**Visit note: remote-controlled tracked lawn mower for steep banks**

The customer distributes garden and estate machinery. It sells under its own name to fruit growers, dam keepers and hire yards, whose people now mow banks on foot. It wants a radio-controlled, petrol-electric tracked mower, about 500 a year. Its workshops have hand tools and a hoist.

**Work**
- Cutting width 635 mm; 28 N·m available at the blade.
- Cutting height set by radio, at least 40 to 100 mm.
- Mows across 40° banks and climbs 30°; at least 3.5 km/h on the flat.
- Track drive at 48 V, 3 kW in all, 135 N·m at each track's drive.
- Radio range at least 150 m.

**Size and handling**
- Fits a 1,200 x 1,200 mm trailer bay and passes under branches at 800 mm, transmitter removed.
- Mass 240 kg.
- If it rolls over, it must bear 2,400 N pressing down on its top.
- A lashing point on each side takes 1,200 N sideways.

**Engine, given**

The customer stocks one engine and its spares: 452 cc, vertical shaft, 9.7 kW at 3,600 rpm, to run at 2,850 rpm. Shaft 25.4 mm, reaching 80 mm below the mounting face, with a 6.35 mm key and a 7/16-20 end thread. Four M8 holes on a 254 mm circle, pilot 70 mm.

**Surroundings and safety**
- Wet grass, dust, hidden stones and stumps; hosed down after work.
- Blade stops within 5 s of a stop command. Loss of radio must stop everything.
- Thrown-object tests to ISO 5395; CE marking.
- Blades and any belts must be changeable without lifting the engine out.

**Money**

Factory cost up to €7,000, with no more than €20,000 of tooling for the whole machine. Hire yards bend panels, so spares must be cheap in ones and twos.

## Design

## What a 30° bank asks of the tracks

I allow 260 kg for the load cases, because 240 kg looks tight. With 10 % rolling resistance, climbing 30° takes 260 × 9.81 × (0.50 + 0.087) ≈ 1,500 N. A twelve-tooth sprocket on 60 mm pitch moves 720 mm a turn, an effective radius of 115 mm. That makes 86 N·m per track, against 135 rated and 190 peak. At 100 rpm it runs at 1.2 m/s, or 4.3 km/h.

The blade is the large consumer: 28 N·m at 2,850 rpm is 8.4 kW.

## The engine rides on the deck

| Blade drive | Result |
|---|---|
| Electric blade motor | 8.4 kW at 48 V is 174 A before losses; loses |
| Engine on the chassis, belt to a lifting deck | Lighter lift, but a belt carrying 8.4 kW must follow the changing height; loses |
| Engine on the deck, blade on its shaft | No belt in the cutting path; the lift carries about 76 kg; chosen |

The engine stands on a folded pedestal, whose load two cross ribs carry to four lugs. A small wedge belt inside the pedestal turns a 1.5 kW generator. A 3 kW generator at 85 % efficiency would take 12 of the engine's 28 N·m; this one takes 6. A 48 V, 20 Ah battery covers climbs: 960 Wh at 1.5 kW is some 38 minutes before losses.

## Keeping the deck level

Four screw jacks would need four drives kept in step. Instead, four 180 mm cranks carry the deck. A cross shaft joins the front pair and a tie bar on each side joins front to rear. They swing 30° from level, lowering the deck 90 mm and moving it 24 mm forward. With 120 mm arms the same drop would take 49° and move it 41 mm.

At level arms the load is 76 × 9.81 × 0.18 = 134 N·m. Two 2,000 N actuators on 96.6 mm levers give 4,000 × 0.0966 × cos 15° = 373 N·m at the ends of travel. One alone gives 187. Their screws are self-locking, and potentiometers keep them in step.

## Tracks driven from above the deck

A sprocket at ground level would put the gearmotor, which reaches 195 mm inboard, into the deck's space. The deck needs 666 mm: the 635 mm cut, 12.5 mm beside each knife tip, and 3 mm skirts. It already passes the side plates with under 5 mm each side. So the sprocket sits at 398 mm and the track runs in a triangle over two idlers and a road roller.

The gearmotor's own bearings carry the sprocket, 106 mm out from the flange; its maker must confirm that they bear the track's pull there. Its key sees 135 / 0.015 = 9,000 N on 48 × 3 mm, or 62 MPa, and 88 at the 190 N·m peak; ductile iron yields at 220 or more. Two ribs beside each gearmotor lead the track's pull into the side rail.

Each wheel runs on two sealed 6204 bearings, clamped between sleeves on an M20 axle. The sleeve ends have 216 mm² of contact and yield at about 51 kN, so the axles must be tightened to 40 kN, well below a normal M20 preload.

## Stones, stumps and the blade

Two swinging knives give way to a stump where a rigid bar would pass the blow to the crankshaft. Each pulls outward with 0.36 kg × 0.23 m × (298 rad/s)² ≈ 7.4 kN. The pull acts about 18 mm below the bar's middle. At the knife hole, 51.8 × 9.53 mm net, it gives 15 MPa in tension and 7,400 × 18 / 784 = 170 MPa in bending, together just over half the yield of S355. Fatigue from starts and stops, here and at the hub weld, still has to be worked out.

Chain curtains close the deck front and rear. They hang 40 mm below the knives and trail on the ground at low cuts.

## Pieces that need almost no tooling

The tooling limit rules out pressed panels. Flat facets, folded from laser-cut sheet, give a stiff body and cheap single spares. Patterns are needed only for the cast wheels and sprockets.

| Pieces | Material | Process and what it asks |
|---|---|---|
| Rails, cross tubes | S235, 38.1 × 2 square tube | Sawn, welded |
| Side plates, beams, deck, pedestal | S235, 3.04 and 4.76 mm | Laser-cut; folded pieces need bend radii and corner reliefs |
| Hood, covers, grilles, duct | DC01, 1.52 mm | Laser-cut, folded; flat facets, with one rolled bend in the hood |
| Front guard, shoulder rails | S235 tube, 2 mm wall | Bent, welded |
| Roll bar | S355 tube, 31.75 × 3 | Bent, coped to folded saddles |
| Idlers, rollers, sprockets | Ductile iron | Sand cast with draft; seats turned |
| Cranks, levers, tie bars | S235 | Laser-cut, holes reamed or tapped |
| Lift shaft | C45 | Sawn bright bar, cross-drilled |
| Blade bar, hub | S355 | Laser-cut and turned; welded, balanced |
| Knives | 450 HB wear steel | Laser-cut, joggled, ground |
| Pulleys | S235 | Turned, broached |

The roll bar spans 573 mm between its feet. Taken as a simple beam, 2,400 × 573 / 4 = 344 N·m on 1,783 mm³ gives 193 MPa. The S235 tube with 2 mm wall used for the rails would reach 263 MPa and yield.

Engine, generator, gearmotors, actuators, tracks, batteries and radio are bought.

## Exhaust and leads on a moving deck

The muffler blows forward into a fixed duct, which leaves room for the pipe's travel and empties through the front grille. Sides that rose toward the rear would leave nearly half the pipe's mouth below them at the lowest cut, where hot gas can light dry clippings. So they run level there, 8 mm below the mouth, and clear the front cross tube by 3 mm and the lift shaft by 12. The duct is open at the rear, so leakage is to be tested. Engine and generator leads hang in loops behind the engine; an eye on the pedestal holds the engine's three, so their plugs don't carry the movement. Motor leads pass the bulkhead in grommets, with each driver behind its own motor.

Two stop channels bypass the microcontroller. A stop, or loss of radio, earths the ignition, cuts fuel, closes the track brakes and loads the generator with a resistor to slow the blade.

## Building it, and getting back in

1. Weld and coat the frames; fit wheels, gearmotors and sprockets.
2. Fit cranks, lift shaft, lugs and actuators while the frame is empty, then duct and electrics.
3. Build engine, generator and belt on the pedestal; bolt it to the deck; add blade and curtains.
4. Raise the deck and bolt it to its lugs from below.
5. Fit guard, hood, roll bar and covers; roll on the tracks with the front idlers slid back.

One bolt frees the blade. Six more open a hatch under the belt, and slackening the generator's four lets it slide forward to free the belt, so the engine stays in place. The hood opens on gas struts after a quarter-turn latch.

## Verdict against the brief

| Target | Verdict |
|---|---|
| 635 mm cut | Met |
| 28 N·m at the blade | Not shown with the generator idle: 9.7 kW at 3,600 rpm is 25.7 N·m, so the engine's torque curve must show 28 plus belt drag at 2,850; missed at full generator output, about 22. So the charge regulator unloads the generator when heavy grass slows the engine below 2,600 rpm; the battery then drives the tracks alone, 19 minutes at 3 kW |
| Height 40–100 mm | Met: 30–120 |
| Across 40° | Static balance met: the centre of mass need only lie below 514 / tan 40° = 613 mm, and even the engine's shroud ends at 564. Grip and engine lubrication to be tested |
| Climb 30° | Torque met, 86 N·m; tipping, estimated near 45°, to be tested |
| 3.5 km/h | Met: 4.3 |
| 48 V, 3 kW, 135 N·m per track | Met by the gearmotors; at least half the power comes from the battery, so not endlessly |
| Radio 150 m | Met by rating: 200 m |
| 1,200 × 1,200 × 800 mm | Met: 1,055 wide, 1,072 long with the deck lowest, 719 high |
| 240 kg | Missed: estimated 260, to be weighed. Thinner side plates and track beams must save what their stresses allow; would the buyer accept the rest? |
| 2,400 N on top | Roll bar met, 193 MPa against 355; saddles and rails to be tested |
| 1,200 N lashing | To be tested |
| Blade stop in 5 s | To be tested |
| Stop on loss of radio | Circuit provides it; to be tested |
| Thrown objects, CE, hosing down | To be tested |
| Blade and belt access | Met |
| Cost and tooling | Not costed; quotes must be set against €7,000 and €20,000 before release. Folded sheet, few patterns and bought drives serve it |

Simplicity leaves two more weak spots. There is no blade clutch, so the blade turns whenever the engine runs. That could maim someone beside the mower, so the control stops the engine and brakes the blade when mowing is switched off or the tracks have stood still for 5 s, and the mower travels on its battery. Fuel valve and blade brake have their own line for this, fed from the track drives' line, so every stop still cuts both. Only the mowing switch starts the engine again. This standstill stop hangs on the microcontroller; its performance level to ISO 13849-1 must be worked out, and it is to be tested. Twenty starts of 3 s at 90 A take 1.5 Ah of the starter battery's 18; whether the engine's charging coil makes them good is to be tested. The engine is bolted down without rubber, so its vibration reaches the deck. That stays open: it must be measured at the deck's welds, lift pins and plugs, and if they suffer, the pedestal needs rubber mounts.

## Twenty kilograms too many

The model that follows doesn't yet have the thinner side plates and track beams. In 3.04 mm sheet instead of 4.76 the four would weigh about 9 kg less, but their stresses round the gearmotors and axles have to be worked out first. Even then some 251 kg remain, and the buyer must say whether that will do.

design.py (build123d, millimetres) builds the pieces and their assembly, and ends with product, the parts list, where each made piece names the folder of its shop programs. Its other words: bodies: what moves as one, the first standing still; joins: how the copies of a body hold; joints: a tree, each at 0 in the pose drawn; stops: copies that meet at the end of a range; loops: pins that close a linkage; couples: gears, screws, belts and cables; rolls: how it runs on the floor; cables: drawn only; order: each copy with the way it comes from, and how far; show: about six seconds of the product at work; along: threaded on before the wire is fixed; yearly: how many are made in a year; spec: the ratings, loads, sizes and flows of such a product; drives: what moves each axis. Part 1 of 5:

FILE: design.py
"""Radio-controlled tracked slope mower, petrol-electric, 635 mm cut. The front is toward -y, its left side toward +x."""

import math
from functools import cache

from build123d import *


# ---------------------------------------------------------------- stock
FOIL, SKIN, SHEET, PLATE, LUG_T, SLAB = 1.21, 1.52, 3.04, 4.76, 6.35, 9.53  # steel sheet and plate
TUBE, TUBE_WALL = 38.1, 2  # square tube of the chassis
SEAM = 0.4  # gap at a seam of a folded piece; its weld is left out
CLEAR = {3: 3.4, 5: 5.5, 6: 6.6, 8: 9, 10: 11, 12: 13, 20: 20.5}  # clearance holes
CLINCH_HOLE, STUD_HOLE = 6.4, 7  # for M5 clinch nuts, and over M5 weld studs
WELD_HOLE = {5: 7, 6: 8, 8: 10.5}  # for the collars of DIN 929 weld nuts
SIDES = (1, -1)  # left, right

# ---------------------------------------------------------------- tracks
TRACK_X, TRACK_W, TRACK_PITCH, TRACK_LINKS = 444, 150, 60, 36
CARCASS, LUG_H, CORE_H, HORN_H, HORN_GAP, CORD = 12, 17, 10, 24, 35, 3.6  # CORD: the steel cords above the inner face
CHANNEL = 14  # between the track's two rubber rails
SIPE = (1.2, 9, 2)  # width, cross length and depth of the tread's sipes
IDLER_D, ROLLER_D = 134, 116
TREAD_Z = LUG_H + CARCASS + CORE_H  # the wheels run on the rails, which are level with the cores
WHEELS = [(-388, TREAD_Z + IDLER_D / 2), (-82, TREAD_Z + ROLLER_D / 2), (296, TREAD_Z + IDLER_D / 2)]  # y, z: front idler, road roller, rear idler
SPROCKET_Y, SPROCKET_Z, TEETH, ROOT_D, TIP_D = 85, 398, 12, 202, 236
SPROCKET_W, SPROCKET_HUB_D, SPROCKET_HUB_W = 12, 60, 60
SPOKES, SPOKE_W, WINDOW_R, GULLET, DRAFT = 5, 24, (42, 78), (8.5, 27), 2  # GULLET: half a gullet's width at root and tip
WHEEL_W, WHEEL_RIM, WHEEL_WEB, WHEEL_HUB_D = 32, 8, 10, 64
BEARING_BORE, BEARING_D, BEARING_W, BEARING_RING = 20, 47, 14, 28.6  # 6204-2RS
BEARING_SEAT = BEARING_D - 0.02  # N7, since the outer ring turns under the load
INNER_SLEEVE, OUTER_SLEEVE, SLEEVE_D, SLEEVE_BORE, WHEEL_BORE = 17, 26, 28, 20.3, 41
AXLE_L, AXLE_WASHER, TENSION_L = 140, (21, 37, 3), 70  # M20 and M12 bolts
AXLE_STUD, AXLE_STUD_ENDS = 160, (46, 40)  # the other wheels' studs draw out away from the deck; their outer and inner threads
WHEEL_HUB_W = INNER_SLEEVE + 2 * BEARING_W
BEAM_IN = WHEEL_HUB_W + 2 * OUTER_SLEEVE
BEAM_W, BEAM_TOP, BEAM_LOW = BEAM_IN + 2 * PLATE, 140, 72
BEAM_WEB = (-305, 216)  # the top is cut away for the idlers
BEAM_BOLTS, BEAM_BOLT_Z = [WHEELS[1][0] + y for y in (-204, -120, 120, 204)], 104
TAKE_UP, FORK_H, FORK_REACH, BLOCK, SPACER_D, BEAM_TAP = (-10, 18), 44, 74, (25.4, 19.05), 22.225, 24  # front axle's travel, its fork and the spacers
OUTRIGGER_Y, OUTRIGGER_KNEE, OUTRIGGER_TOP = (-16, 58), (490, 185), (405, 320)
OUTRIGGER_HOLES = [(463, 166), *[(x, z) for x in (370, 404, 438) for z in (188, 226)], (370, 264), (404, 264)]
GUSSET_Y, GUSSET_KNEE, GUSSET_TOP = (-258, 150), (487, 175), (385, 255)
DRIVE_PILOT, DRIVE_FLANGE, DRIVE_PCD, DRIVE_SHAFT, DRIVE_KEY = 100, 150, 128, 30, (8, 7, 56)  # gearmotor's face; key DIN 6885

# ---------------------------------------------------------------- chassis
BODY_X = 344
PLATE_X = BODY_X - SKIN  # outer face of a side plate
INNER_X = PLATE_X - PLATE
FRAME_X, FRAME_Z = INNER_X - TUBE, 242  # inner face and middle of a side rail
FRAME_Y = (-464, 400)
FRAME_TOP, FRAME_LOW = FRAME_Z + TUBE / 2, FRAME_Z - TUBE / 2
WAIST_Z, STEP_Y, SILL_Z, SKIRT_Z = 363, -298, 375, 140  # seam between cheek and side cover; top and bottom of a side plate
EAR_R, EAR_FOOT = 85, 100  # the side plate rises round the gearmotor
RIB_Y, EYE_Y = [SPROCKET_Y + s * 83 for s in SIDES], -300  # ribs that lead the track's pull from the gearmotor into the side rail; a cable eye
LOOM_X, LOOM_Z, LOOM_HOLE = 320, FRAME_TOP + 20, 18
BULKHEAD_Y, TAIL_Y, TAIL_X = 258, 468, 298
CROSS_Y = (FRAME_Y[0] + TUBE / 2, BULKHEAD_Y + TUBE / 2, FRAME_Y[1] - TUBE / 2)
TRAY_Z = FRAME_TOP + SHEET

# ---------------------------------------------------------------- deck lift
PIVOT_Y, ARM, TIE_R, STROKE = (-395, 25), 180, 50, 50
CUT_LOW, CUT_HIGH, CUT_NOW = 30, 120, 110
SWING = round(math.degrees(math.asin((CUT_HIGH - CUT_LOW) / ARM)))
ARM_ANGLE = -math.degrees(math.asin((CUT_HIGH - CUT_NOW) / ARM))
LEVER = round(STROKE / 2 / math.sin(math.radians(SWING / 2)), 1)
SHAFT_D, BUSH_BORE, BUSH_D, BUSH_L, BUSH_FLANGE, BOSS_D, BOSS_PROUD = 19.05, 19.13, 22.225, 38, 1.6, 31.75, 3  # the bushes are sized with a pin after pressing in
REAMER_HOLE, SHIM = 24, (20, 28, 1.5)  # the bosses are reamed in line through the side plates; shims are picked to suit the welded frame
CRANK_X = FRAME_X - 6.5 - SLAB / 2
LINK_X = CRANK_X - SLAB - 0.25  # tie bars
PIN_D, PIN_HOLE = 10, 10.2  # shoulder screws ISO 7379 of the links
EYE_PIN, EYE_HOLE, ROD_PIN_L, TAIL_PIN_L, PIN_END, EYE_WASHER = 12, 12.2, 45, 55, 5.5, (13, 24, 2.5)  # clevis pins ISO 2341 B of the actuators
ROD_EYE_W, TAIL_EYE_W, ROD_FORK, TAIL_FORK, CLEVIS_R, CLEVIS_DROP = 19.5, 27, 20.5, 30.5, 13, 18  # each eye lies in a fork
HUB_D, HUB_HOLE, HUB_BORE, HUB_L, HUB_PIN = 34.925, 35.2, 19.2, 40, 19.5
LUG_BUSH, LUG_BUSH_L, LUG_FLANGE = 12, 7, (18, 1)  # composite bushes of the deck lugs
LUG_X, LUG_W, LUG_FOOT = CRANK_X - SLAB / 2 - LUG_FLANGE[1] - 0.25, 48, 44  # a lug's outer face
LUG_BOLTS, LUG_FLOAT = [(-32, s * 12) for s in SIDES], 11  # from the lug's pin; wide holes in the deck take up its welding tolerance
ACTUATOR_SHUT, ACTUATOR_X = 205, CRANK_X - SLAB / 2 - ROD_FORK / 2
ACTUATOR_AT = Vector(ACTUATOR_X, -165, 337)  # rear pin

# ---------------------------------------------------------------- deck and cutter
DECK_X, DECK_Y, DECK_Z, DECK_LOW, LIP_Z = 333, (-548, 388), 200, 97, 170
CUT_D, BLADE_Y, DECK_HOLE = 635, sum(DECK_Y) / 2, 52
CHAINS, CHAIN_PITCH, CHAIN_BACK, CHAIN_ROD = 32, 20, 17, (5, 658)  # the rod lies between the skirts
ROD_Z = LIP_Z + SKIN + CHAIN_ROD[0] / 2
CHAIN_WIRE, CHAIN_LINK, CHAIN_W, CHAIN_LINKS = 3, 26, 12, 4  # DIN 5685 C
LIP_SCREWS, LIP_SCREW_Z = [120 * (k - 2.5) for k in range(6)], 180
ENGINE_Z, ENGINE_FEET, ENGINE_PILOT = 262, 90, 70  # four M8 on a 254 circle
CRANK_D, CRANK_OUT, CRANK_KEY = 25.4, 80, 6.35  # 1 inch crankshaft with a 7/16-20 end thread
PEDESTAL_X, PEDESTAL_Y, PEDESTAL_FOOT = 120, (-242, 232), 36
PEDESTAL_BOLTS = [(s * (PEDESTAL_X + 20), y) for s in SIDES for y in (-218, -5, 207)]
DECK_RIB_X, DECK_RIB_H, DECK_RIB_BACK = 279, (45, 28), 29  # cross ribs from lug to lug: height in the middle and at the ends; from a lug's pin
LEAD_EYE = Vector(150, 60, 290)  # holds the engine's leads on the deck
BELT_CENTRES, BELT_Z, PULLEY_W, PULLEY_D = 224.4, 238, 24, (100, 80)  # wedge belt XPA 732; datum diameters
BELT_W, BELT_H, BELT_TOP, GROOVE_ANGLE, GROOVE_DEEP = 12.7, 10, 2.75, 34, 13.75  # grooves SPA to ISO 4183
GENERATOR_Y, GENERATOR_FEET, GENERATOR_SHAFT, GENERATOR_KEY = BLADE_Y + BELT_CENTRES, (78, 40), 19, (6, 6, 20)
HATCH_W, HATCH_Y = 124, (BLADE_Y - 62, 205)  # belt and pulleys are changed from below
HATCH_BOLTS = [(s * (HATCH_W / 2 + 14), y) for s in SIDES for y in (HATCH_Y[0] + 12, sum(HATCH_Y) / 2, HATCH_Y[1] - 12)]
TAIL_PIPE, TAIL_PIPE_D = Vector(-115, -320, 106), 32  # the muffler's mouth, from the crankshaft; it blows forward
DUCT_X, DUCT_FOOT = (-140, -30), 22  # leads the exhaust out through the front grille at any height of cut
DUCT = [(-540, 319), (-392, 408), (-392, FRAME_TOP + 3), (-470, FRAME_TOP + 3), (-470, FRAME_LOW), (-540, FRAME_LOW)]  # y, z of its sides, which reach below the muffler's mouth at the lowest cut
DUCT_STUDS = [(x - s * 13, y) for x, s in zip(DUCT_X, SIDES) for y in (-528, -482)]
KNIFE_R, KNIFE_W, KNIFE_DROP, KNIFE_JOGGLE, KNIFE_BEVEL = 170, 60, 16, (32, 72), 25
BAR_Z, BAR_W, BLADE_HUB_D, BLADE_HUB_BORE, KNIFE_PIN = CUT_NOW + KNIFE_DROP + PLATE + 0.54, 64, 43.95, 34, 18
BAR_SEAT, BAR_HOLE, KNIFE_HOLE = (44, 1.5), 11.5, 12.2  # the seat centres the bar on its hub
BLADE_HUB_Z = BAR_Z + SLAB - BAR_SEAT[1]
BLADE_HUB_L, BLADE_HUB_SEAT = round(BELT_Z - PULLEY_W / 2 - BLADE_HUB_Z, 2), 46

# ---------------------------------------------------------------- tube frame
GUARD_D, GUARD_Y, GUARD_Z, GUARD_X, GUARD_FOOT_X, GUARD_BEND, ELBOW_BEND = 34.925, -551, 357, 230, 292, 85, 56
RAIL_D, RAIL_BEND, ROUND_WALL, ROLL_BAR_WALL = 31.75, 85, 2, 3
GUARD_FOOT_Z = FRAME_LOW + PLATE + GUARD_D / 2
GUARD = [Vector(x, GUARD_Y, z) for x, z in ((-GUARD_FOOT_X, GUARD_FOOT_Z), (-GUARD_X, GUARD_Z), (GUARD_X, GUARD_Z), (GUARD_FOOT_X, GUARD_FOOT_Z))]
ELBOW = [Vector(ELBOW_BEND + 11, 0), Vector(0, 0), Vector(0, FRAME_Y[0] - 2 - GUARD_Y)]  # the guard's ends are welded on, since the bender can't clamp between bends so close
RAIL = [Vector(159, GUARD_Y, GUARD_Z), Vector(235, -416, 505), Vector(282, -124, 589), Vector(287, BULKHEAD_Y - 1, 606)]
ROLL_BAR_Y, ROLL_BAR_LEAN, ROLL_BAR_CORNER, ROLL_BAR_CROWN, ROLL_BAR_BEND = 203, 22, (282, 82), (110, 107), 58  # corner and crown: x, height along the lean
SADDLE_L, SADDLE_ARC, SADDLE_LEG, SADDLE_BOLT = 100, 120, 4, 36
CRUSH_TUBE, CRUSH_TOP = (6.4, 10, 32), 15.05  # the saddle's screws clamp through these
FOOT_STUDS = [(205, -510), (250, -510)]
GRILLE_SCREWS = [(0, 330), (164, 330), (-164, 330), (246, 264), (-246, 264)]  # x, z: into the arch
GRILLE_LOW_SCREWS = [(0, 235), (197, 235), (-197, 235)]  # into the nose floor
GRILLE_Y, GRILLE_LOW, NOSE_LIP_Z = GUARD_Y - 0.5, 224, 246  # the grille's back face
MESH_AF, MESH_PITCH, VENT_PITCH = 8, 10.5, 12  # honeycomb
HINGE_Y, HINGE_Z, HINGE_X, HINGE_GAP, HINGE_R, HINGE_HOLE = -543, 406, 112, 13.5, 10, 8.4
KNUCKLE_T = 12.7

# ---------------------------------------------------------------- covers
SHOULDER, WAIST_Y, CREASE_X, RAIL_GAP = Vector(BODY_X, -421, 484), -474, 232, 17.5
CREST_Y = -146
WINDOW = [(BULKHEAD_Y - 1, 553), (-151, 531), (-399, 457), (-430, 390), (-428, WAIST_Z + 1)]  # y, z of the side vent's opening
VENT_STUDS = [(-443, 377), (-380, 473), (-150, 542), (235, 563)]
SILL_STUDS = [(y, SILL_Z + 8) for y in (-280, -45, 222)]  # on the vent's lower edge
COVER_BOLTS, TAB_OFFSET = [(0, 0.27), (1, 0.48), (2, 0.2), (2, 0.72)], 30  # length of the rail, and how far along it
CHEEK_SCREWS = [(-429, 353), (-308, 353)]
CUP_AT, CUP, CUP_RECESS = (-347, 275), (41.275, 12), (26, 9)  # y, z; it guards the cheek's third bolt
LOOP_AT, LOOP, LOOP_WALL, LOOP_BOLT, LOOP_HOLE = (-428, 327.5), (57.15, 31.75, 37), 3, 13, (9, -9)  # y, z; a length of rectangular tube
LOOP_BOLTS = [(LOOP_AT[0] + s * LOOP_BOLT, LOOP_AT[1]) for s in SIDES]  # through cheek and side plate
LAMP_SCREWS = [(317, 478), (254, 485), (212, 406), (232, 379)]  # x, z on the lamp facet
LAMP_GUARD, LAMP_RAISE, LAMP_FLARE = [(303, 469), (259, 473), (225, 404), (238, 392)], 12, 3
LAMP_AT, LAMP_SLOTS, LAMP_SLOT, LAMP_SLOT_PITCH = (256, 438), 10, 5, 9.5
HOOD = [Vector(150, -534, 388), Vector(214, -419, 510), Vector(262, -125, 595), Vector(266, 162, 607.5)]  # its left edge, with a sharp knee
HOOD_KNEE, HOOD_RIB = 85, 22  # radius of its front bend; depth of the ribs under it
HOOD_FLANGE, HOOD_VENT = 16, [(108, -467), (150, HOOD[1].Y), (186, -190), (180, -165)]  # x, y
CAP_H, CAP_SPACER = 40 + SKIN, 40
CAP_NOSE, CAP_WIDE, CAP_FOOT, CAP_TAIL = Vector(57, -419, 524), (194, -122), 212, (188, 100)
CAP_NOSE_Y, CAP_TAIL_Y = -432, 124  # where the skirt meets the hood
CAP_GRILLE, CAP_GRILLE_Y, CAP_SCREW = (330, 180), -12, (75, 80)
LATCH_Y, LATCH_GRIP, BUFFER_H, BUFFER_AT, BRIDGE_BOLT = 140, 18.5, 14.5, (225, 140), (200, 572)
STRUT_X, STRUT_FOOT, STRUT_HEAD, STRUT_LONG, STRUT_STROKE = 162, (-445, 283), (-417, 472), 280, 100
STRUT_PIN, DRIVER_HOLE = 12, 16  # length of its shoulder screws; the lower ones go in through the side plates
ROOF_X, ROOF_Z, ROOF_TAIL_Z, EAVES_Z, COVER_LOW = 230, 641, 608, 593, 345
REAR_BOLTS, PANEL_SCREWS, TAIL_BOLTS = [(280, 360), (380, 360)], [(387, 410), (387, 530)], [(x, 281) for x in (-240, 0, 240)]
RADIO_AT, RADIO_TURN, RADIO_LEAN = (-68, -88), 27, 20

# ---------------------------------------------------------------- electrics
BAY_Y = BULKHEAD_Y + SHEET  # the bulkhead's rear face
BATTERY, STARTER_BATTERY, PAD_T, PAN_H = (290, 181, 167), (77, 181, 167), 3, 18
BATTERY_AT, STARTER_BATTERY_AT, POST = (-39, 361), (145, 361), (16, 10)
STRAP_Y, STRAP_RODS = 330, (-202, 202)
DRIVER, DRIVER_X = (90, 130, 48), 262
DRIVER_AT = [(s * DRIVER_X, 365) for s in SIDES]  # x, z on the bulkhead, each behind its motor
RECEIVER, RECEIVER_AT = (40, 50, 25), (-215, 490)
TILT, TILT_AT = (30, 30, 22), (-175, 490)
CONTACTOR, CONTACTOR_AT = (50, 50, 70), (-DRIVER_X, 412)  # x, y on the tray
PRECHARGE, PRECHARGE_AT = (20, 46, 16), (-DRIVER_X, 335)
REGULATOR, REGULATOR_AT = (70, 80, 45), (DRIVER_X, 412)
RESISTOR, RESISTOR_AT, RESISTOR_GROMMET = (60, 335, 30), (-20, 431), (203, 447)  # under the tray, in the open air
FUSE, FUSE_BAR = (30, 60, 32), 4  # each covers a battery's plus post
BOX, BOX_AT, BOX_WALL, BOX_BOSS = (210, 130, 56), (0, 535), 4, 7
BOX_FEET = [(s * 85, u * (BOX[1] / 2 + 8)) for s in SIDES for u in SIDES]
BOX_GLANDS, GLAND_H, GLAND_BORE, BOX_LID, BOX_POST = (-37.5, -12.5, 12.5, 37.5), 40, 9, 4, 7
BOARD, BOARD_HOLES, BOARD_T = (160, 100), [(s * 60, u * 45) for s in SIDES for u in SIDES], 1.6
TERMINAL_X = 73  # the rows of sockets at the board's ends
SIDE_WAY, MOTOR_WAY, GENERATOR_WAY, ENGINE_WAY, GROMMET_HOLE = (312, 468), (DRIVER_X, 515), (170, 472), (220, 472), 35  # x, z of the grommets in the bulkhead
GROMMETS = [*[(s * x, z) for x, z in (SIDE_WAY, MOTOR_WAY) for s in SIDES], GENERATOR_WAY, ENGINE_WAY]
STOP_AT, AERIAL_AT, KEY_AT, ISOLATOR_AT = (0, 400), (-110, 410), (110, 540), (-205, 540)
EAR_T, EAR_OUT, PLUG_L, PLUG_WALL = 3, 8, 14, 3  # fixing ears and plugs of the bought modules
PANEL_HOLE = 22.3  # 22 mm control devices


# ================================================================ drawing aids
UP, DOWN = (Align.CENTER, Align.CENTER, Align.MIN), (Align.CENTER, Align.CENTER, Align.MAX)
X, Y, Z = Vector(1, 0, 0), Vector(0, 1, 0), Vector(0, 0, 1)


def flip(v, side=-1):
    return Vector(side * v.X, v.Y, v.Z)


def at(point, up=Z, along=None):
    return Location(Plane(origin=point, z_dir=up) if along is None else Plane(origin=point, x_dir=along, z_dir=up))


def both(points, up=Z, along=None):
    """Places on the left side, then their twins on the right."""
    return [at(flip(Vector(p), s), flip(up, s), None if along is None else flip(along, s)) for s in SIDES for p in points]


def pair(point, up=Z, along=None):
    return both([point], up, along)


def shifted(*points):
    """The same for pieces that are not turned."""
    return [Pos(flip(Vector(p), s)) for s in SIDES for p in points]


def level(x=None, y=None, z=None):
    return Plane.YZ.offset(x) if x is not None else Plane.ZX.offset(y) if y is not None else Plane.XY.offset(z)


def through(a, b, c, out):
    """The plane through three points that faces the way of out."""
    n = (b - a).cross(c - a).normalized()
    return Plane(origin=a, x_dir=b - a, z_dir=n if n.dot(out) > 0 else -n)


def across(a, b, out=Z):
    """The plane through two points that is level along x."""
    return through(a, a + X, b, out)


def meet(p, q, r):
    a, b, c = p.z_dir, q.z_dir, r.z_dir
    return (b.cross(c) * a.dot(p.origin) + c.cross(a) * b.dot(q.origin) + a.cross(b) * c.dot(r.origin)) / a.dot(b.cross(c))


def spot(plane, **two):
    """The point of a plane that has two given coordinates."""
    return meet(plane, *[level(**{axis: value}) for axis, value in two.items()])


def flat(plane, point):
    p = plane.to_local_coords(point)
    return p.X, p.Y


def polygon(corners, radius=0):
    """A flat face; radius rounds all its corners, or those of a dict {index: radius}."""
    face = Face(Wire.make_polygon([Vector(*p) for p in corners]))
    for k, r in (radius if isinstance(radius, dict) else dict.fromkeys(range(len(corners)), radius) if radius else {}).items():
        face = face.fillet_2d(r, [face.vertices().sort_by_distance((*corners[k], 0))[0]])
    return face if face.normal_at().Z > 0 else -face


def outline(*corners, radius=0, mode=Mode.ADD):
    add(polygon(corners, radius), mode=mode)


def grown(corners, by):
    """A polygon with each side moved outward."""
    ring = [Vector(*p) for p in corners]
    turn = math.copysign(1, sum(a.cross(b).Z for a, b in zip(ring, ring[1:] + ring[:1])))
    outs = [(b - a).normalized().cross(Z) * turn for a, b in zip(ring, ring[1:] + ring[:1])]
    return [tuple(p + (m + n) * (by / (1 + m.dot(n))))[:2] for p, m, n in zip(ring, outs[-1:] + outs, outs)]


def holes(d, *spots):
    with Locations(*spots):
        Circle(d / 2, mode=Mode.SUBTRACT)


def pierce(d, *places, depth=12):
    """Round holes in the open part, each along the z of its place."""
    with Locations(*places):
        Cylinder(d / 2, depth, mode=Mode.SUBTRACT)


def limb(a, ra, b, rb):
    """Two round ends and their common tangents."""
    a, b = Vector(*a), Vector(*b)
    outs = [(b - a).normalized().rotate(Axis.Z, s * math.degrees(math.acos((ra - rb) / (b - a).length))) for s in SIDES]
    way = (b - a).normalized()
    return Face(Wire([Edge.make_line(a + outs[1] * ra, b + outs[1] * rb), Edge.make_three_point_arc(b + outs[1] * rb, b + way * rb, b + outs[0] * rb),
                      Edge.make_line(b + outs[0] * rb, a + outs[0] * ra), Edge.make_three_point_arc(a + outs[0] * ra, a - way * ra, a + outs[1] * ra)]))


def honeycomb_spots(field, pitch, keep_off=(), margin=12):
    """Middles of hexagonal openings in upright rows, symmetric about the sketch's y axis, inside field."""
    box, step = field.bounding_box(), pitch * math.sqrt(3) / 2
    grid = [(i * step, (j + i % 2 / 2) * pitch) for i in range(int(box.min.X / step) - 1, int(box.max.X / step) + 2) for j in range(int(box.min.Y / pitch) - 1, int(box.max.Y / pitch) + 2)]
    return [p for p in grid if all(math.dist(p, q) > margin for q in keep_off) and field.is_inside((*p, 0))]


def hexagon_cell(x, y):
    corner = MESH_AF / math.sqrt(3)
    return Wire.make_polygon([(x + corner * math.cos(k * math.pi / 3), y + corner * math.sin(k * math.pi / 3)) for k in range(6)])


def honeycomb(*field):
    return [hexagon_cell(*p) for p in honeycomb_spots(*field)]


def perforated(face, cells):
    return Face(face.outer_wire(), [*face.inner_wires(), *cells])


def folded(t, out, *facets, r=None, first_r=None):
    """A folded sheet of thickness t from the corners of its outer facets. The first faces the way of out; each later one is bent
    from the first facet before it with which it shares an edge, at inside radius r (first_r for the first bend). Other shared edges are open seams."""
    r, rings, hinges = r or t, [[Vector(p) for p in facet] for facet in facets], []
    radius = lambda j, k: first_r if first_r and j + k == 1 else r
    sides = lambda ring: list(zip(ring, ring[1:] + ring[:1]))
    has = lambda ring, a, b: any((a - p).length + (b - q).length < 1e-4 for p, q in sides(ring))
    facing = lambda ring: sum((p.cross(q) for p, q in sides(ring)), Vector()).normalized()
    if facing(rings[0]).dot(out) < 0:
        rings[0].reverse()
    for k, ring in enumerate(rings[1:], 1):
        j, a, b = next((j, a, b) for j in range(k) for a, b in sides(rings[j]) if has(ring, a, b) or has(ring, b, a))
        if has(ring, a, b):
            ring.reverse()
        hinges.append((j, k, a, b))
    normals, faces, backs = [facing(ring) for ring in rings], [], {}
    for k, (ring, n) in enumerate(zip(rings, normals)):
        face = Face(Wire.make_polygon(ring))
        for i, (a, b) in enumerate(sides(ring)):
            for j in [j for j in range(len(rings)) if has(rings[j], b, a)]:
                way = (b - a).normalized()
                inward, half = n.cross(way), math.tan(math.radians(n.get_angle(normals[j]) / 2))
                convex = normals[j].dot(inward) < 0
                back = backs[k, j] = (radius(j, k) + t * convex) * half if any({j, k} == set(h[:2]) for h in hinges) else t * convex * half + SEAM / 2
                past = []  # the set-back runs out at a corner, and ends in a relief where the edge goes on
                for end, onward, sign in ((a, ring[i - 1] - a, -1), (b, ring[(i + 2) % len(ring)] - b, 1)):
                    rise = onward.dot(inward)
                    past.append(end + way * sign * (max(back * onward.dot(way) * sign / rise, 0) + 0.01 if rise > 0.01 else 1.5 * t))
                face -= Face(Wire.make_polygon([past[0] - inward, past[1] - inward, past[1] + inward * back, past[0] + inward * back]))
        faces.append(face.faces().sort_by(SortBy.AREA)[-1])
    solids = [Solid.extrude(face, -n * t) for face, n in zip(faces, normals)]
    for j, k, a, b in hinges:
        way, n, back = (b - a).normalized(), normals[j], backs[j, k]
        inward = n.cross(way)
        spans = [[(Vector(v) - a).dot(way) for v in faces[i].vertices() if abs((Vector(v) - a).dot(w) - back) < 1e-3] for i, w in ((j, inward), (k, -normals[k].cross(way)))]
        relief = [t * (sum((end - p).length < 1e-4 for h in hinges for p in h[2:]) > 1) for end in (a, b)]
        p, q = (a + inward * back + way * u for u in (max(map(min, spans)) + relief[0], min(map(max, spans)) - relief[1]))
        centre = p - n * (radius(j, k) + t) if normals[k].dot(inward) < 0 else p + n * radius(j, k)
        solids.append(Solid.revolve(Face(Wire.make_polygon([p, q, q - n * t, p - n * t])), n.get_angle(normals[k]), Axis(centre, n.cross(normals[k]))))
    return solids[0].fuse(*solids[1:], tol=1e-4)


def flange(a, b, way, taper=0):
    """The corners of a flange that leaves the edge a to b along way."""
    along = (b - a).normalized() * taper
    return [a, b, b + way - along, a + way + along]


def whole(*left):
    """The corners of a symmetric facet from those on its left side."""
    return [*left, *[flip(p) for p in reversed(left)]]


def twins(*facets):
    return [[flip(p, s) for p in facet] for facet in facets for s in SIDES]


def bent_tube(corners, radii, d, wall=ROUND_WALL):
    """A round tube along a line with rounded corners."""
    edges, start = [], corners[0]
    for a, b, c, r in zip(corners, corners[1:], corners[2:], radii):
        u, v = (b - a).normalized(), (c - b).normalized()
        back = r * math.tan(math.radians(u.get_angle(v) / 2))
        edges += [Edge.make_line(start, b - u * back), Edge.make_tangent_arc(b - u * back, u, b + v * back)]
        start = b + v * back
    with BuildPart() as tube:
        with BuildSketch(Plane(origin=corners[0], z_dir=corners[1] - corners[0])):
            Circle(d / 2)
            Circle(d / 2 - wall, mode=Mode.SUBTRACT)
        sweep(path=Wire([*edges, Edge.make_line(start, corners[-1])]))
    return tube.part


def ring_section(bore, d, length, edge=0.5):
    """Radius and height round a plain sleeve with broken edges."""
    r, big = bore / 2, d / 2
    return [(r + edge, 0), (big - edge, 0), (big, edge), (big, length - edge), (big - edge, length), (r + edge, length), (r, length - edge), (r, edge)]


def turned(*section, radius=None):
    """Revolves (radius, z) corners about z in the open part; radius rounds the corners of a dict {index: radius}."""
    revolve(Plane.XZ * polygon(section, radius or 0), Axis.Z)


def swung(y, r, angle, x=0):
    """The end of an arm of length r on the pivot at y, at an angle above the horizontal."""
    return Vector(x, y + r * math.cos(math.radians(angle)), FRAME_Z + r * math.sin(math.radians(angle)))


# ================================================================ planes and places that follow from the sizes
LEVER_SET = 90 + SWING / 2  # from a crank's arm to its lever
LEVER_PIN = swung(PIVOT_Y[0], LEVER, LEVER_SET + ARM_ANGLE, ACTUATOR_X)
ACTUATOR_WAY, ACTUATOR_OUT = (LEVER_PIN - ACTUATOR_AT).normalized(), (LEVER_PIN - ACTUATOR_AT).length - ACTUATOR_SHUT
DECK_PINS = [swung(y, ARM, ARM_ANGLE, LUG_X) for y in PIVOT_Y]
LUG_SPOTS = [(s * (p.X + x), p.Y + y) for s in SIDES for p in DECK_PINS for x, y in LUG_BOLTS]
TIE_PINS = [swung(y, TIE_R, LEVER_SET + ARM_ANGLE, LINK_X) for y in PIVOT_Y]

SIDE = level(x=BODY_X)
FACETS = [through(RAIL[0], RAIL[1], SHOULDER, Z), through(RAIL[1], RAIL[2], SHOULDER, Z)]  # each holds a length of the shoulder rail
CREST = spot(FACETS[1], x=BODY_X, y=CREST_Y)
FACETS.append(through(RAIL[2], RAIL[3], CREST, Z))
LAMP_PLANE = FACETS[0]
CREASE = spot(LAMP_PLANE, x=CREASE_X, z=WAIST_Z + 1)
CHEEK = through(SHOULDER, CREASE, Vector(BODY_X, WAIST_Y, WAIST_Z + 1), -Y)
RAIL_OUT = [plane.x_dir.cross(plane.z_dir) for plane in FACETS]  # in each facet, square to the rail
COVER_SPOTS = [(RAIL[k] + (RAIL[k + 1] - RAIL[k]) * part + RAIL_OUT[k] * TAB_OFFSET, FACETS[k].z_dir, RAIL_OUT[k]) for k, part in COVER_BOLTS]
LAMP_SPOTS = [spot(LAMP_PLANE, x=x, z=z) for x, z in LAMP_SCREWS]
LAMP_SPOT = spot(LAMP_PLANE, x=LAMP_AT[0], z=LAMP_AT[1])

HOODS = [across(a, b) for a, b in zip(HOOD, HOOD[1:])]
HOOD_UP = HOODS[2].z_dir
KNEE_AXIS = Axis(meet(*[plane.offset(-HOOD_KNEE - SKIN) for plane in HOODS[:2]], level(x=0)), X)
KNEE_ANGLE, KNEE_UP = HOODS[0].z_dir.get_angle(HOODS[1].z_dir), (HOODS[0].z_dir + HOODS[1].z_dir).normalized()
CAP_TOP = Plane(origin=spot(HOODS[2].offset(CAP_H), x=0, y=CAP_GRILLE_Y), x_dir=X, z_dir=HOOD_UP)
CAP_SPOTS = [CAP_TOP.from_local_coords((s * CAP_SCREW[0], u * CAP_SCREW[1])) for s in SIDES for u in SIDES]
LATCH_SPOT = spot(HOODS[2], x=0, y=LATCH_Y)
BRIDGE = HOODS[2].offset(SHEET - LATCH_GRIP)
BUFFER_SPOT = spot(BRIDGE, x=BUFFER_AT[0], y=BUFFER_AT[1])

RAIL_WAY = (RAIL[3] - RAIL[2]).normalized()
RAIL_UP = (Z - RAIL_WAY * RAIL_WAY.Z).normalized()
on_rail = lambda y: RAIL[2] + RAIL_WAY * ((y - RAIL[2].Y) / RAIL_WAY.Y)
ROLL_BAR_FOOT, ROLL_BAR_UP = on_rail(ROLL_BAR_Y), Z.rotate(Axis.X, ROLL_BAR_LEAN)
ROLL_BAR = whole(ROLL_BAR_FOOT, *[Vector(x, ROLL_BAR_FOOT.Y, ROLL_BAR_FOOT.Z) + ROLL_BAR_UP * h for x, h in (ROLL_BAR_CORNER, ROLL_BAR_CROWN)])
SADDLE_SPOTS = [ROLL_BAR_FOOT + RAIL_WAY * u * SADDLE_BOLT for u in (-1.15, 0.85)]
RAIL_END = on_rail(BULKHEAD_Y - SLAB)
RAIL_BOLTS = [(RAIL_END.X, RAIL_END.Z - down) for down in (38, 62)]

ROOF = across(Vector(0, BULKHEAD_Y, ROOF_Z), Vector(0, TAIL_Y, ROOF_TAIL_Z))
EAVES = through(Vector(ROOF_X, BULKHEAD_Y, ROOF_Z), Vector(ROOF_X, TAIL_Y, ROOF_TAIL_Z), Vector(BODY_X, BULKHEAD_Y, EAVES_Z), Z)

STRUT_WAY = (Vector(0, *STRUT_HEAD) - Vector(0, *STRUT_FOOT)).normalized()
STRUT_NOW = math.dist(STRUT_HEAD, STRUT_FOOT)
STRUT_ARMS = [math.dist(end, (HINGE_Y, HINGE_Z)) for end in (STRUT_FOOT, STRUT_HEAD)]
strut_angle = lambda long: math.degrees(math.acos((STRUT_ARMS[0] ** 2 + STRUT_ARMS[1] ** 2 - long ** 2) / (2 * STRUT_ARMS[0] * STRUT_ARMS[1])))
HOOD_OPEN = strut_angle(STRUT_LONG) - strut_angle(STRUT_NOW)


def track_line(out):
    """The closed line that lies out beyond the track's inner face, drawn as (y, z), from under the road roller rearward."""
    wheels = [(Vector(*WHEELS[2]), IDLER_D / 2), (Vector(SPROCKET_Y, SPROCKET_Z), ROOT_D / 2), (Vector(*WHEELS[0]), IDLER_D / 2)]
    normals = [(b - a).normalized().rotate(Axis.Z, -math.degrees(math.acos((r - s) / (b - a).length))) for (a, r), (b, s) in zip(wheels, wheels[1:] + wheels[:1])]
    start = first = Vector(WHEELS[1][0], TREAD_Z - CORE_H - out)
    edges = []
    for (centre, r), come, go in zip(wheels, normals[-1:] + normals, normals):
        a, b = centre + come * (r + CORE_H + out), centre + go * (r + CORE_H + out)
        edges += [Edge.make_line(start, a), Edge.make_tangent_arc(a, a - start, b)]
        start = b
    return [*edges, Edge.make_line(start, first)]


def track_stations(shift=0):
    """For each link, or shift of a pitch further on: its point on the inner face, the way out, and whether it lies on a curve."""
    edges, stations = track_line(CORD), []
    for k in range(TRACK_LINKS):
        run, i = (k + shift) * TRACK_PITCH, 0
        while run > edges[i].length:
            run, i = run - edges[i].length, i + 1
        point, out = edges[i] @ (run / edges[i].length), (edges[i] % (run / edges[i].length)).cross(Z)
        stations.append((Vector(0, point.X, point.Y) - Vector(0, out.X, out.Y) * CORD, Vector(0, out.X, out.Y), i % 2))
    return stations


GULLET_WAY = max(track_stations(), key=lambda station: station[0].Z)[1]  # a gullet of the sprocket cups the topmost core


# ================================================================ tube frame
GUARD_LEG = (GUARD[2] - GUARD[3]).normalized()
GUARD_ARCH = whole(GUARD[3] + GUARD_LEG * ELBOW[0].X, GUARD[2])


@cache
def make_front_guard():
    with BuildPart() as guard:
        add(bent_tube(GUARD_ARCH, [GUARD_BEND] * 2, GUARD_D))
    return guard.part


@cache
def make_guard_elbow():
    with BuildPart() as elbow:
        add(bent_tube(ELBOW, [ELBOW_BEND], GUARD_D))
    return elbow.part


@cache
def make_shoulder_rail(side=1):
    with BuildPart() as rail:
        add(bent_tube(RAIL, (RAIL_BEND, RAIL_BEND), RAIL_D))
        pierce(round(GUARD_D), at(RAIL[0], X), depth=80)  # coped to the front guard
        pierce(CRUSH_TUBE[1] + 0.2, *[at(p, RAIL_UP) for p in SADDLE_SPOTS], depth=2 * RAIL_D)
    return rail.part if side > 0 else mirror(rail.part, Plane.YZ)


def make_left_rail():
    return make_shoulder_rail(1)


def make_right_rail():
    return make_shoulder_rail(-1)


@cache
def make_roll_bar():
    with BuildPart() as bar:
        add(bent_tube(ROLL_BAR, [ROLL_BAR_BEND] * 4, RAIL_D, ROLL_BAR_WALL))
        pierce(round(RAIL_D + 2 * SHEET), *pair(ROLL_BAR_FOOT, RAIL_WAY), depth=80)  # coped to the saddles
    return bar.part


@cache
def make_saddle(drilled=True):
    """It lies on the rail, which runs along z, with its crown toward +x."""
    half, outside = math.radians(SADDLE_ARC / 2), RAIL_D / 2 + SHEET
    ridge = [Vector(outside / math.cos(half), 0, u * SADDLE_L / 2) for u in SIDES]
    legs = [Vector(-math.sin(half), s * math.cos(half)) * (outside * math.tan(half) + SADDLE_LEG) for s in SIDES]
    with BuildPart() as saddle:
        add(folded(SHEET, X, *[flange(*ridge, leg) for leg in legs], r=RAIL_D / 2))
        if drilled:
            pierce(CLEAR[6], *[at((RAIL_D / 2, 0, u * SADDLE_BOLT), X) for u in SIDES])
    return saddle.part


def arch(inset, low):
    """Corners (x, z) of the opening under the front guard, inset from the tube's middle line."""
    top, foot = grown([(p.X, p.Z) for p in GUARD], -inset)[2:]
    x = top[0] + (foot[0] - top[0]) * (top[1] - low) / (top[1] - foot[1])
    return [(x, low), top, (-top[0], top[1]), (-x, low)], dict.fromkeys((1, 2), GUARD_BEND - inset)


@cache
def make_grille_arch():
    (outer, outer_r), (inner, inner_r) = arch(GUARD_D / 2, NOSE_LIP_Z + 2), arch(GUARD_D / 2 + 20, NOSE_LIP_Z)
    with BuildPart() as frame:
        with BuildSketch(Plane.XZ):
            outline(*outer, radius=outer_r)
            outline(*inner, radius=inner_r, mode=Mode.SUBTRACT)
            with Locations(*[(s * 247, NOSE_LIP_Z + 17) for s in SIDES]):
                Rectangle(32, 30)  # corner pads
            outline(*outer, radius=outer_r, mode=Mode.INTERSECT)
            holes(6, *GRILLE_SCREWS)
        extrude(amount=-LUG_T)
    return frame.part


@cache
def make_front_grille():
    (edge, edge_r), (inner, inner_r) = arch(GUARD_D / 2 + 1, GRILLE_LOW), arch(GUARD_D / 2 + 9, GRILLE_LOW + 11)
    screws = GRILLE_SCREWS + GRILLE_LOW_SCREWS
    with BuildSketch() as field:
        outline(*inner, radius=inner_r)
    with BuildSketch() as blank:
        outline(*edge, radius={0: 2, 3: 2, **edge_r})
        holes(CLEAR[6], *screws)
    with BuildPart() as grille:
        extrude(Plane.XZ * perforated(blank.face(), honeycomb(field.face(), MESH_PITCH, screws, 10)), SKIN, dir=-Y, clean=False)
    return grille.part


@cache
def make_guard_foot():
    with BuildPart() as foot:
        with BuildSketch():
            with Locations((248, FOOT_STUDS[0][1] + 11)):
                RectangleRounded(120, 62, 6)
            holes(CLEAR[10], *FOOT_STUDS)
        extrude(amount=PLATE / 2, both=True)
    return foot.part


@cache
def make_hinge_lug():
    y, z = GUARD_Y - HINGE_Y, GUARD_Z - HINGE_Z
    with BuildPart() as lug:
        with BuildSketch(Plane.YZ):
            Circle(HINGE_R)
            outline((-HINGE_R, 0), (y - 12, z + 8), (y + 8, z + 8), (HINGE_R, 0))
            holes(GUARD_D, (y, z))
            holes(HINGE_HOLE, (0, 0))
        extrude(amount=LUG_T / 2, both=True)
    return lug.part


@cache
def make_cover_tab():
    reach = TAB_OFFSET - math.sqrt((RAIL_D / 2) ** 2 - SKIN ** 2)
    with BuildPart() as tab:
        with BuildSketch():
            outline((-reach, -12), (11, -12), (11, 12), (-reach, 12), radius={1: 6, 2: 6})
            holes(6, (0, 0))
        extrude(amount=-LUG_T)
    return tab.part


@cache
def make_rail_flange():
    with BuildPart() as plate:
        with BuildSketch(Plane.XZ):
            outline((-14, -10), (-14, -76), (14, -76), (14, -10), radius={1: 5, 2: 5})
            holes(RAIL_D + 0.2, (0, 0))
            holes(8, *[(0, z - RAIL_END.Z) for x, z in RAIL_BOLTS])
        extrude(amount=-SLAB)
    return plate.part


# ================================================================ covers
@cache
def make_side_cover(side=1):
    edges = [Plane(origin=RAIL[k] + RAIL_OUT[k] * RAIL_GAP, z_dir=RAIL_OUT[k]) for k in range(3)]  # the gap along the rail
    low, knee = meet(FACETS[0], edges[0], level(z=SILL_Z)), meet(FACETS[0], FACETS[1], edges[0])
    brow, tail = meet(FACETS[1], FACETS[2], edges[1]), meet(FACETS[2], edges[2], level(y=BULKHEAD_Y - 1))
    waist, eave = spot(CHEEK, x=BODY_X, z=WAIST_Z + 1), spot(FACETS[2], x=BODY_X, y=BULKHEAD_Y - 1)
    with BuildPart() as cover:
        add(folded(SKIN, X, [waist, SHOULDER, CREST, eave, *[Vector(BODY_X, y, z) for y, z in WINDOW]], [waist, SHOULDER, CREASE], [CREASE, SHOULDER, knee, low],
                   [SHOULDER, CREST, brow, knee], [CREST, eave, tail, brow]))
        pierce(CLEAR[6], *[at(p, up) for p, up, out in COVER_SPOTS])
        pierce(CLINCH_HOLE, *[at(p, LAMP_PLANE.z_dir) for p in LAMP_SPOTS])
        pierce(CLEAR[10], at(LAMP_SPOT, LAMP_PLANE.z_dir))
    return cover.part if side > 0 else mirror(cover.part, Plane.YZ)


def make_left_cover():
    return make_side_cover(1)


def make_right_cover():
    return make_side_cover(-1)


def ear(grow=0):
    """The rise of a side plate round the gearmotor."""
    foot = (EAR_FOOT + grow, SILL_Z - 1 - SPROCKET_Z), (EAR_R - 12 + grow, 40)
    rise = polygon([*foot, *[(-y, z) for y, z in reversed(foot)]]) + Face(Wire.make_circle(EAR_R + grow))
    return Pos(SPROCKET_Y, SPROCKET_Z) * rise.face()


@cache
def make_side_vent():
    rear = BULKHEAD_Y - 2
    with BuildSketch() as blank:
        outline((-458, WAIST_Z + 1), (STEP_Y - 1, WAIST_Z + 1), (STEP_Y - 1, SILL_Z + 1), (rear, SILL_Z + 1), (rear, 575), (-153, 554), (-414, 476))
        add(ear(2), mode=Mode.SUBTRACT)
        holes(STUD_HOLE, *VENT_STUDS)
    with BuildSketch() as field:
        outline((-427, WAIST_Z + 8), (STEP_Y - 8, WAIST_Z + 8), (STEP_Y - 8, SILL_Z + 15), (rear - 9, SILL_Z + 15), (rear - 9, WINDOW[0][1]), *WINDOW[1:4])
        add(ear(12), mode=Mode.SUBTRACT)
    with BuildPart() as vent:
        extrude(Plane.YZ * perforated(blank.face(), honeycomb(field.face(), VENT_PITCH, VENT_STUDS)), SKIN, dir=X, clean=False)
    return vent.part


@cache
def make_cheek(side=1):
    top, low = spot(CHEEK, x=BODY_X, z=WAIST_Z - 0.5), spot(CHEEK, x=BODY_X, z=FRAME_LOW - PLATE)
    front = [top, low, *[spot(CHEEK, x=x, z=z) for x, z in ((BODY_X - 14, low.Z), (301, 270), (256, 335), (CREASE_X + 1, top.Z))]]  # close behind the front guard
    with BuildPart() as cheek:
        add(folded(SKIN, X, [top, low, *[Vector(BODY_X, y, z) for y, z in ((-524, low.Z), (-402, SKIRT_Z), (STEP_Y, SKIRT_Z), (STEP_Y, top.Z))]], front))
        pierce(CLEAR[6], *[at((BODY_X, y, z), X) for y, z in (*CHEEK_SCREWS, *LOOP_BOLTS, CUP_AT)])
    return cheek.part if side > 0 else mirror(cheek.part, Plane.YZ)


def make_left_cheek():
    return make_cheek(1)


def make_right_cheek():
    return make_cheek(-1)


@cache
def make_cheek_cup():
    with BuildPart() as cup:
        Cylinder(CUP[0] / 2, CUP[1], align=UP)
        with Locations((0, 0, CUP[1])):
            CounterBoreHole(CLEAR[6] / 2, CUP_RECESS[0] / 2, CUP_RECESS[1])
    return cup.part


@cache
def make_vent_tab():
    with BuildPart() as tab:
        with BuildSketch(Plane.YZ):
            outline(*[(s * 12, z) for s in SIDES for z in (SILL_Z, SILL_Z + 17)[::s]], radius={1: 6, 2: 6})
            holes(STUD_HOLE, (0, SILL_STUDS[0][1]))
        extrude(amount=SHEET / 2, both=True)
    return tab.part


@cache
def make_tie_down():
    with BuildPart() as loop:
        with BuildSketch():
            RectangleRounded(*LOOP[:2], 2 * LOOP_WALL)
            RectangleRounded(LOOP[0] - 2 * LOOP_WALL, LOOP[1] - 2 * LOOP_WALL, LOOP_WALL, mode=Mode.SUBTRACT)
        extrude(amount=LOOP[2] / 2, both=True)
        pierce(CLEAR[6], *[at((s * LOOP_BOLT, LOOP[1] / 2, 0), Y) for s in SIDES])
        pierce(LOOP_HOLE[0], at((0, -LOOP[1] / 2, LOOP_HOLE[1]), Y))
    return loop.part


LAMP_FRAME = Plane(origin=LAMP_SPOT, x_dir=RAIL_OUT[0], z_dir=LAMP_PLANE.z_dir)
LAMP_FACE = [flat(LAMP_FRAME, spot(LAMP_PLANE, x=x, z=z)) for x, z in LAMP_GUARD]


@cache
def make_lamp_ring():
    screws = [flat(LAMP_FRAME, p) for p in LAMP_SPOTS]
    with BuildPart() as ring:
        with BuildSketch():
            outline(*grown(screws, 7), radius=7)
            outline(*grown(LAMP_FACE, -1), radius=2, mode=Mode.SUBTRACT)
            holes(CLEAR[5], *screws)
        extrude(amount=FOIL / 2, both=True)
    return ring.part


@cache
def make_lamp_guard(side=1):
    top, foot = [Vector(*p, LAMP_RAISE) for p in LAMP_FACE], [Vector(*p, FOIL * LAMP_FLARE / math.hypot(LAMP_RAISE, LAMP_FLARE)) for p in grown(LAMP_FACE, LAMP_FLARE)]
    middle = (max(y for x, y in LAMP_FACE) + min(y for x, y in LAMP_FACE)) / 2
    with BuildPart() as guard:
        add(folded(FOIL, Z, top, *[[top[k - 1], top[k], foot[k], foot[k - 1]] for k in range(4)]))
        with BuildSketch(Plane.XY.offset(LAMP_RAISE)):
            with Locations((0, middle)):
                with GridLocations(1, LAMP_SLOT_PITCH, 1, LAMP_SLOTS):
                    Rectangle(100, LAMP_SLOT)
            outline(*grown(LAMP_FACE, -4.5), mode=Mode.INTERSECT)
        extrude(amount=-FOIL, mode=Mode.SUBTRACT)
    return guard.part if side > 0 else mirror(guard.part, Plane.XZ)


def make_left_lamp_guard():
    return make_lamp_guard(1)


def make_right_lamp_guard():
    return make_lamp_guard(-1)


def hood_vent(k, grow=0, sink=0):
    """Corners of the vent on the hood's first or second facet."""
    knee = meet(HOODS[0].offset(-sink), HOODS[1].offset(-sink), level(x=HOOD_VENT[1][0] + grow))
    rest = [spot(HOODS[k].offset(-sink), x=x + grow, y=y + grow * (2 * k - 1)) for x, y in (HOOD_VENT[2:] if k else HOOD_VENT[:1])]
    return whole(knee, *rest)


def vent_edge(grow=0, sink=0):
    """The vent's left edge, from the first facet over the knee to the second."""
    return [hood_vent(0, grow, sink)[1], *hood_vent(1, grow, sink)[:2]]


def knee_end(edge, k):
    """Where such an edge leaves the knee for facet k."""
    way = edge[2 * k] - edge[1]
    return edge[1] + way * ((KNEE_AXIS.position - edge[1]).dot(HOODS[k].y_dir) / way.dot(HOODS[k].y_dir))


def knee_strip(radius, edge, t=SKIN):
    """The rolled strip of the knee, as wide as the edge is at both its ends."""
    up = HOODS[1].z_dir
    section = Face(Wire.make_polygon([KNEE_AXIS.position + p for p in whole(*[X * BODY_X + up * r for r in (radius, radius + t)])]))
    plan = Face(Wire.make_polygon(whole(*[knee_end(edge, k) + (knee_end(edge, k) - knee_end(edge, 1 - k)) * 0.1 + KNEE_UP * 10 for k in (0, 1)])))
    return Solid.revolve(section, KNEE_ANGLE, KNEE_AXIS).intersect(Solid.extrude(plan, KNEE_UP * -20))


def on_knee(x, run):
    """A plane on the mesh's upper face, so far along it from the middle of the knee."""
    turn = min(max(math.degrees(run / HOOD_KNEE), -KNEE_ANGLE / 2), KNEE_ANGLE / 2)
    up = KNEE_UP.rotate(Axis.X, -turn)
    return Plane(origin=KNEE_AXIS.position + X * x + up * HOOD_KNEE + up.cross(X) * (run - math.radians(turn) * HOOD_KNEE), x_dir=X, z_dir=up)

def unrolled(p, k):
    """x and run of a point on the mesh's facet k."""
    return p.X, (p - KNEE_AXIS.position).dot(HOODS[k].y_dir) + (k - 0.5) * math.radians(KNEE_ANGLE) * HOOD_KNEE


@cache
def make_hood():
    fore, aft = [HOOD[1] + (HOOD[k] - HOOD[1]).normalized() * 36 for k in (0, 2)]  # the flanges stop short of the knee
    edges = [(HOOD[0], fore, HOODS[0]), (aft, HOOD[2], HOODS[1]), (*HOOD[2:], HOODS[2])]
    front = flange(*whole(HOOD[0]), -HOODS[0].z_dir * HOOD_FLANGE, 4)  # it carries the knuckles against the gas struts
    with BuildPart() as hood:
        add(folded(SKIN, Z, whole(HOOD[1], aft, HOOD[2]), whole(HOOD[0], fore, HOOD[1]), whole(*HOOD[2:]),
                   *twins(*[flange(a, b, -plane.z_dir * HOOD_FLANGE, 4) for a, b, plane in edges]), front, r=3 * SKIN, first_r=HOOD_KNEE))
        add(knee_strip(HOOD_KNEE, HOOD[:3]))
        add(knee_strip(HOOD_KNEE - 1, vent_edge(), SKIN + 2), mode=Mode.SUBTRACT)  # the vent's window runs through the knee
        for k in (0, 1):
            with BuildSketch(HOODS[k]):
                outline(*[flat(HOODS[k], p) for p in whole(knee_end(vent_edge(), k), *hood_vent(k)[1:2 + k])], radius={1: 12, 2: 12} if k == 0 else {2: 8, 3: 8})
            extrude(amount=-3 * SKIN, mode=Mode.SUBTRACT)
        with BuildSketch(CAP_TOP.offset(-CAP_H)):
            RectangleRounded(CAP_GRILLE[0] - 30, 2 * CAP_SCREW[1] - 30, 10)  # air for the engine
        extrude(amount=-SKIN, mode=Mode.SUBTRACT)
        pierce(CLINCH_HOLE, *[at(p - HOOD_UP * CAP_H, HOOD_UP) for p in CAP_SPOTS])
        pierce(19.2, at(LATCH_SPOT, HOOD_UP))
    return hood.part


@cache
def make_hood_mesh():
    under_cap = whole(spot(HOODS[1], x=CAP_NOSE.X - 4, y=CAP_NOSE.Y + 40), spot(HOODS[1], x=CAP_FOOT - 50, y=HOOD[2].Y))
    with BuildSketch() as field:
        outline(*[unrolled(p, 0) for p in hood_vent(0, -1)[1:3]][::-1], *[unrolled(p, 1) for p in hood_vent(1, -1)])
        outline(*grown([unrolled(p, 1) for p in under_cap], 10), mode=Mode.SUBTRACT)
    with BuildPart() as mesh:
        add(folded(SKIN, Z, hood_vent(1, 12, SKIN), hood_vent(0, 12, SKIN), r=HOOD_KNEE - SKIN))
        add(knee_strip(HOOD_KNEE - SKIN, vent_edge(12, SKIN)))
        with BuildSketch(HOODS[1]):
            outline(*[flat(HOODS[1], p) for p in under_cap], radius=6)  # open under the cap
        extrude(amount=-3 * SKIN, mode=Mode.SUBTRACT)
        cell = Solid.extrude(Pos(0, 0, 1) * Face(hexagon_cell(0, 0)), Z * -3 * SKIN)
        add([Location(on_knee(x, run)) * cell for x, run in honeycomb_spots(field.face(), MESH_PITCH)], clean=False, mode=Mode.SUBTRACT)
    return mesh.part


@cache
def make_knuckle():
    depth = HOODS[0].to_local_coords(Vector(0, HINGE_Y, HINGE_Z)).Z
    with BuildPart() as knuckle:
        with BuildSketch(Plane.YZ):
            Circle(HINGE_R)
            outline((-HINGE_R, 0), (-5, -depth), (24, -depth), (24, 3 - depth), (HINGE_R * 0.8, HINGE_R * 0.6))
            holes(HINGE_HOLE, (0, 0))
        extrude(amount=KNUCKLE_T / 2, both=True)
    return knuckle.part


@cache
def make_hood_cap():
    seats = [plane.offset(1) for plane in HOODS]  # the skirt clears the hood's paint
    wide, tail = spot(CAP_TOP, x=CAP_WIDE[0], y=CAP_WIDE[1]), spot(CAP_TOP, x=CAP_TAIL[0], y=CAP_TAIL[1])
    foot = meet(seats[1], seats[2], level(x=CAP_FOOT))
    front, rear = through(CAP_NOSE, wide, foot, X), through(wide, tail, foot, X)
    knee, nose, heel = meet(front, seats[0], seats[1]), meet(front, seats[0], level(y=CAP_NOSE_Y)), meet(rear, seats[2], level(y=CAP_TAIL_Y))
    with BuildPart() as cap:
        add(folded(SKIN, Z, whole(CAP_NOSE, wide), whole(wide, tail), whole(CAP_NOSE, nose), whole(tail, heel), *twins([CAP_NOSE, wide, foot, knee, nose], [wide, tail, heel, foot]), r=2 * SKIN))
        with BuildSketch(CAP_TOP):
            RectangleRounded(CAP_GRILLE[0] - 20, 2 * CAP_SCREW[1] - 20, 10)
        extrude(amount=-SKIN, mode=Mode.SUBTRACT)
        pierce(CLEAR[5], *[at(p, HOOD_UP) for p in CAP_SPOTS])
    return cap.part


@cache
def make_cap_grille():
    with BuildSketch() as blank:
        RectangleRounded(*CAP_GRILLE, 10)
        holes(CLEAR[5], *[flat(CAP_TOP, p) for p in CAP_SPOTS])
    with BuildSketch() as field:
        Rectangle(CAP_GRILLE[0] - 24, 2 * CAP_SCREW[1] - 24)
    with BuildPart() as grille:
        extrude(perforated(blank.face(), honeycomb(field.face(), VENT_PITCH)), SKIN, dir=Z, clean=False)
    return grille.part


@cache
def make_bridge():
    rear = spot(BRIDGE, x=HOOD[3].X - 6, y=BULKHEAD_Y)
    front = [spot(BRIDGE, x=x, y=y) for x, y in ((rear.X, BUFFER_AT[1] - 18), (BUFFER_AT[0] - 25, BUFFER_AT[1] - 18), (BUFFER_AT[0] - 55, LATCH_Y + 15))]
    with BuildPart() as bridge:
        add(folded(SHEET, Z, whole(rear, *front), flange(rear, flip(rear), -Z * 40, 10)))
        pierce(CLEAR[5], *pair(BUFFER_SPOT, HOOD_UP))
        pierce(CLEAR[6], *pair((BRIDGE_BOLT[0], BULKHEAD_Y, BRIDGE_BOLT[1]), Y))
    return bridge.part
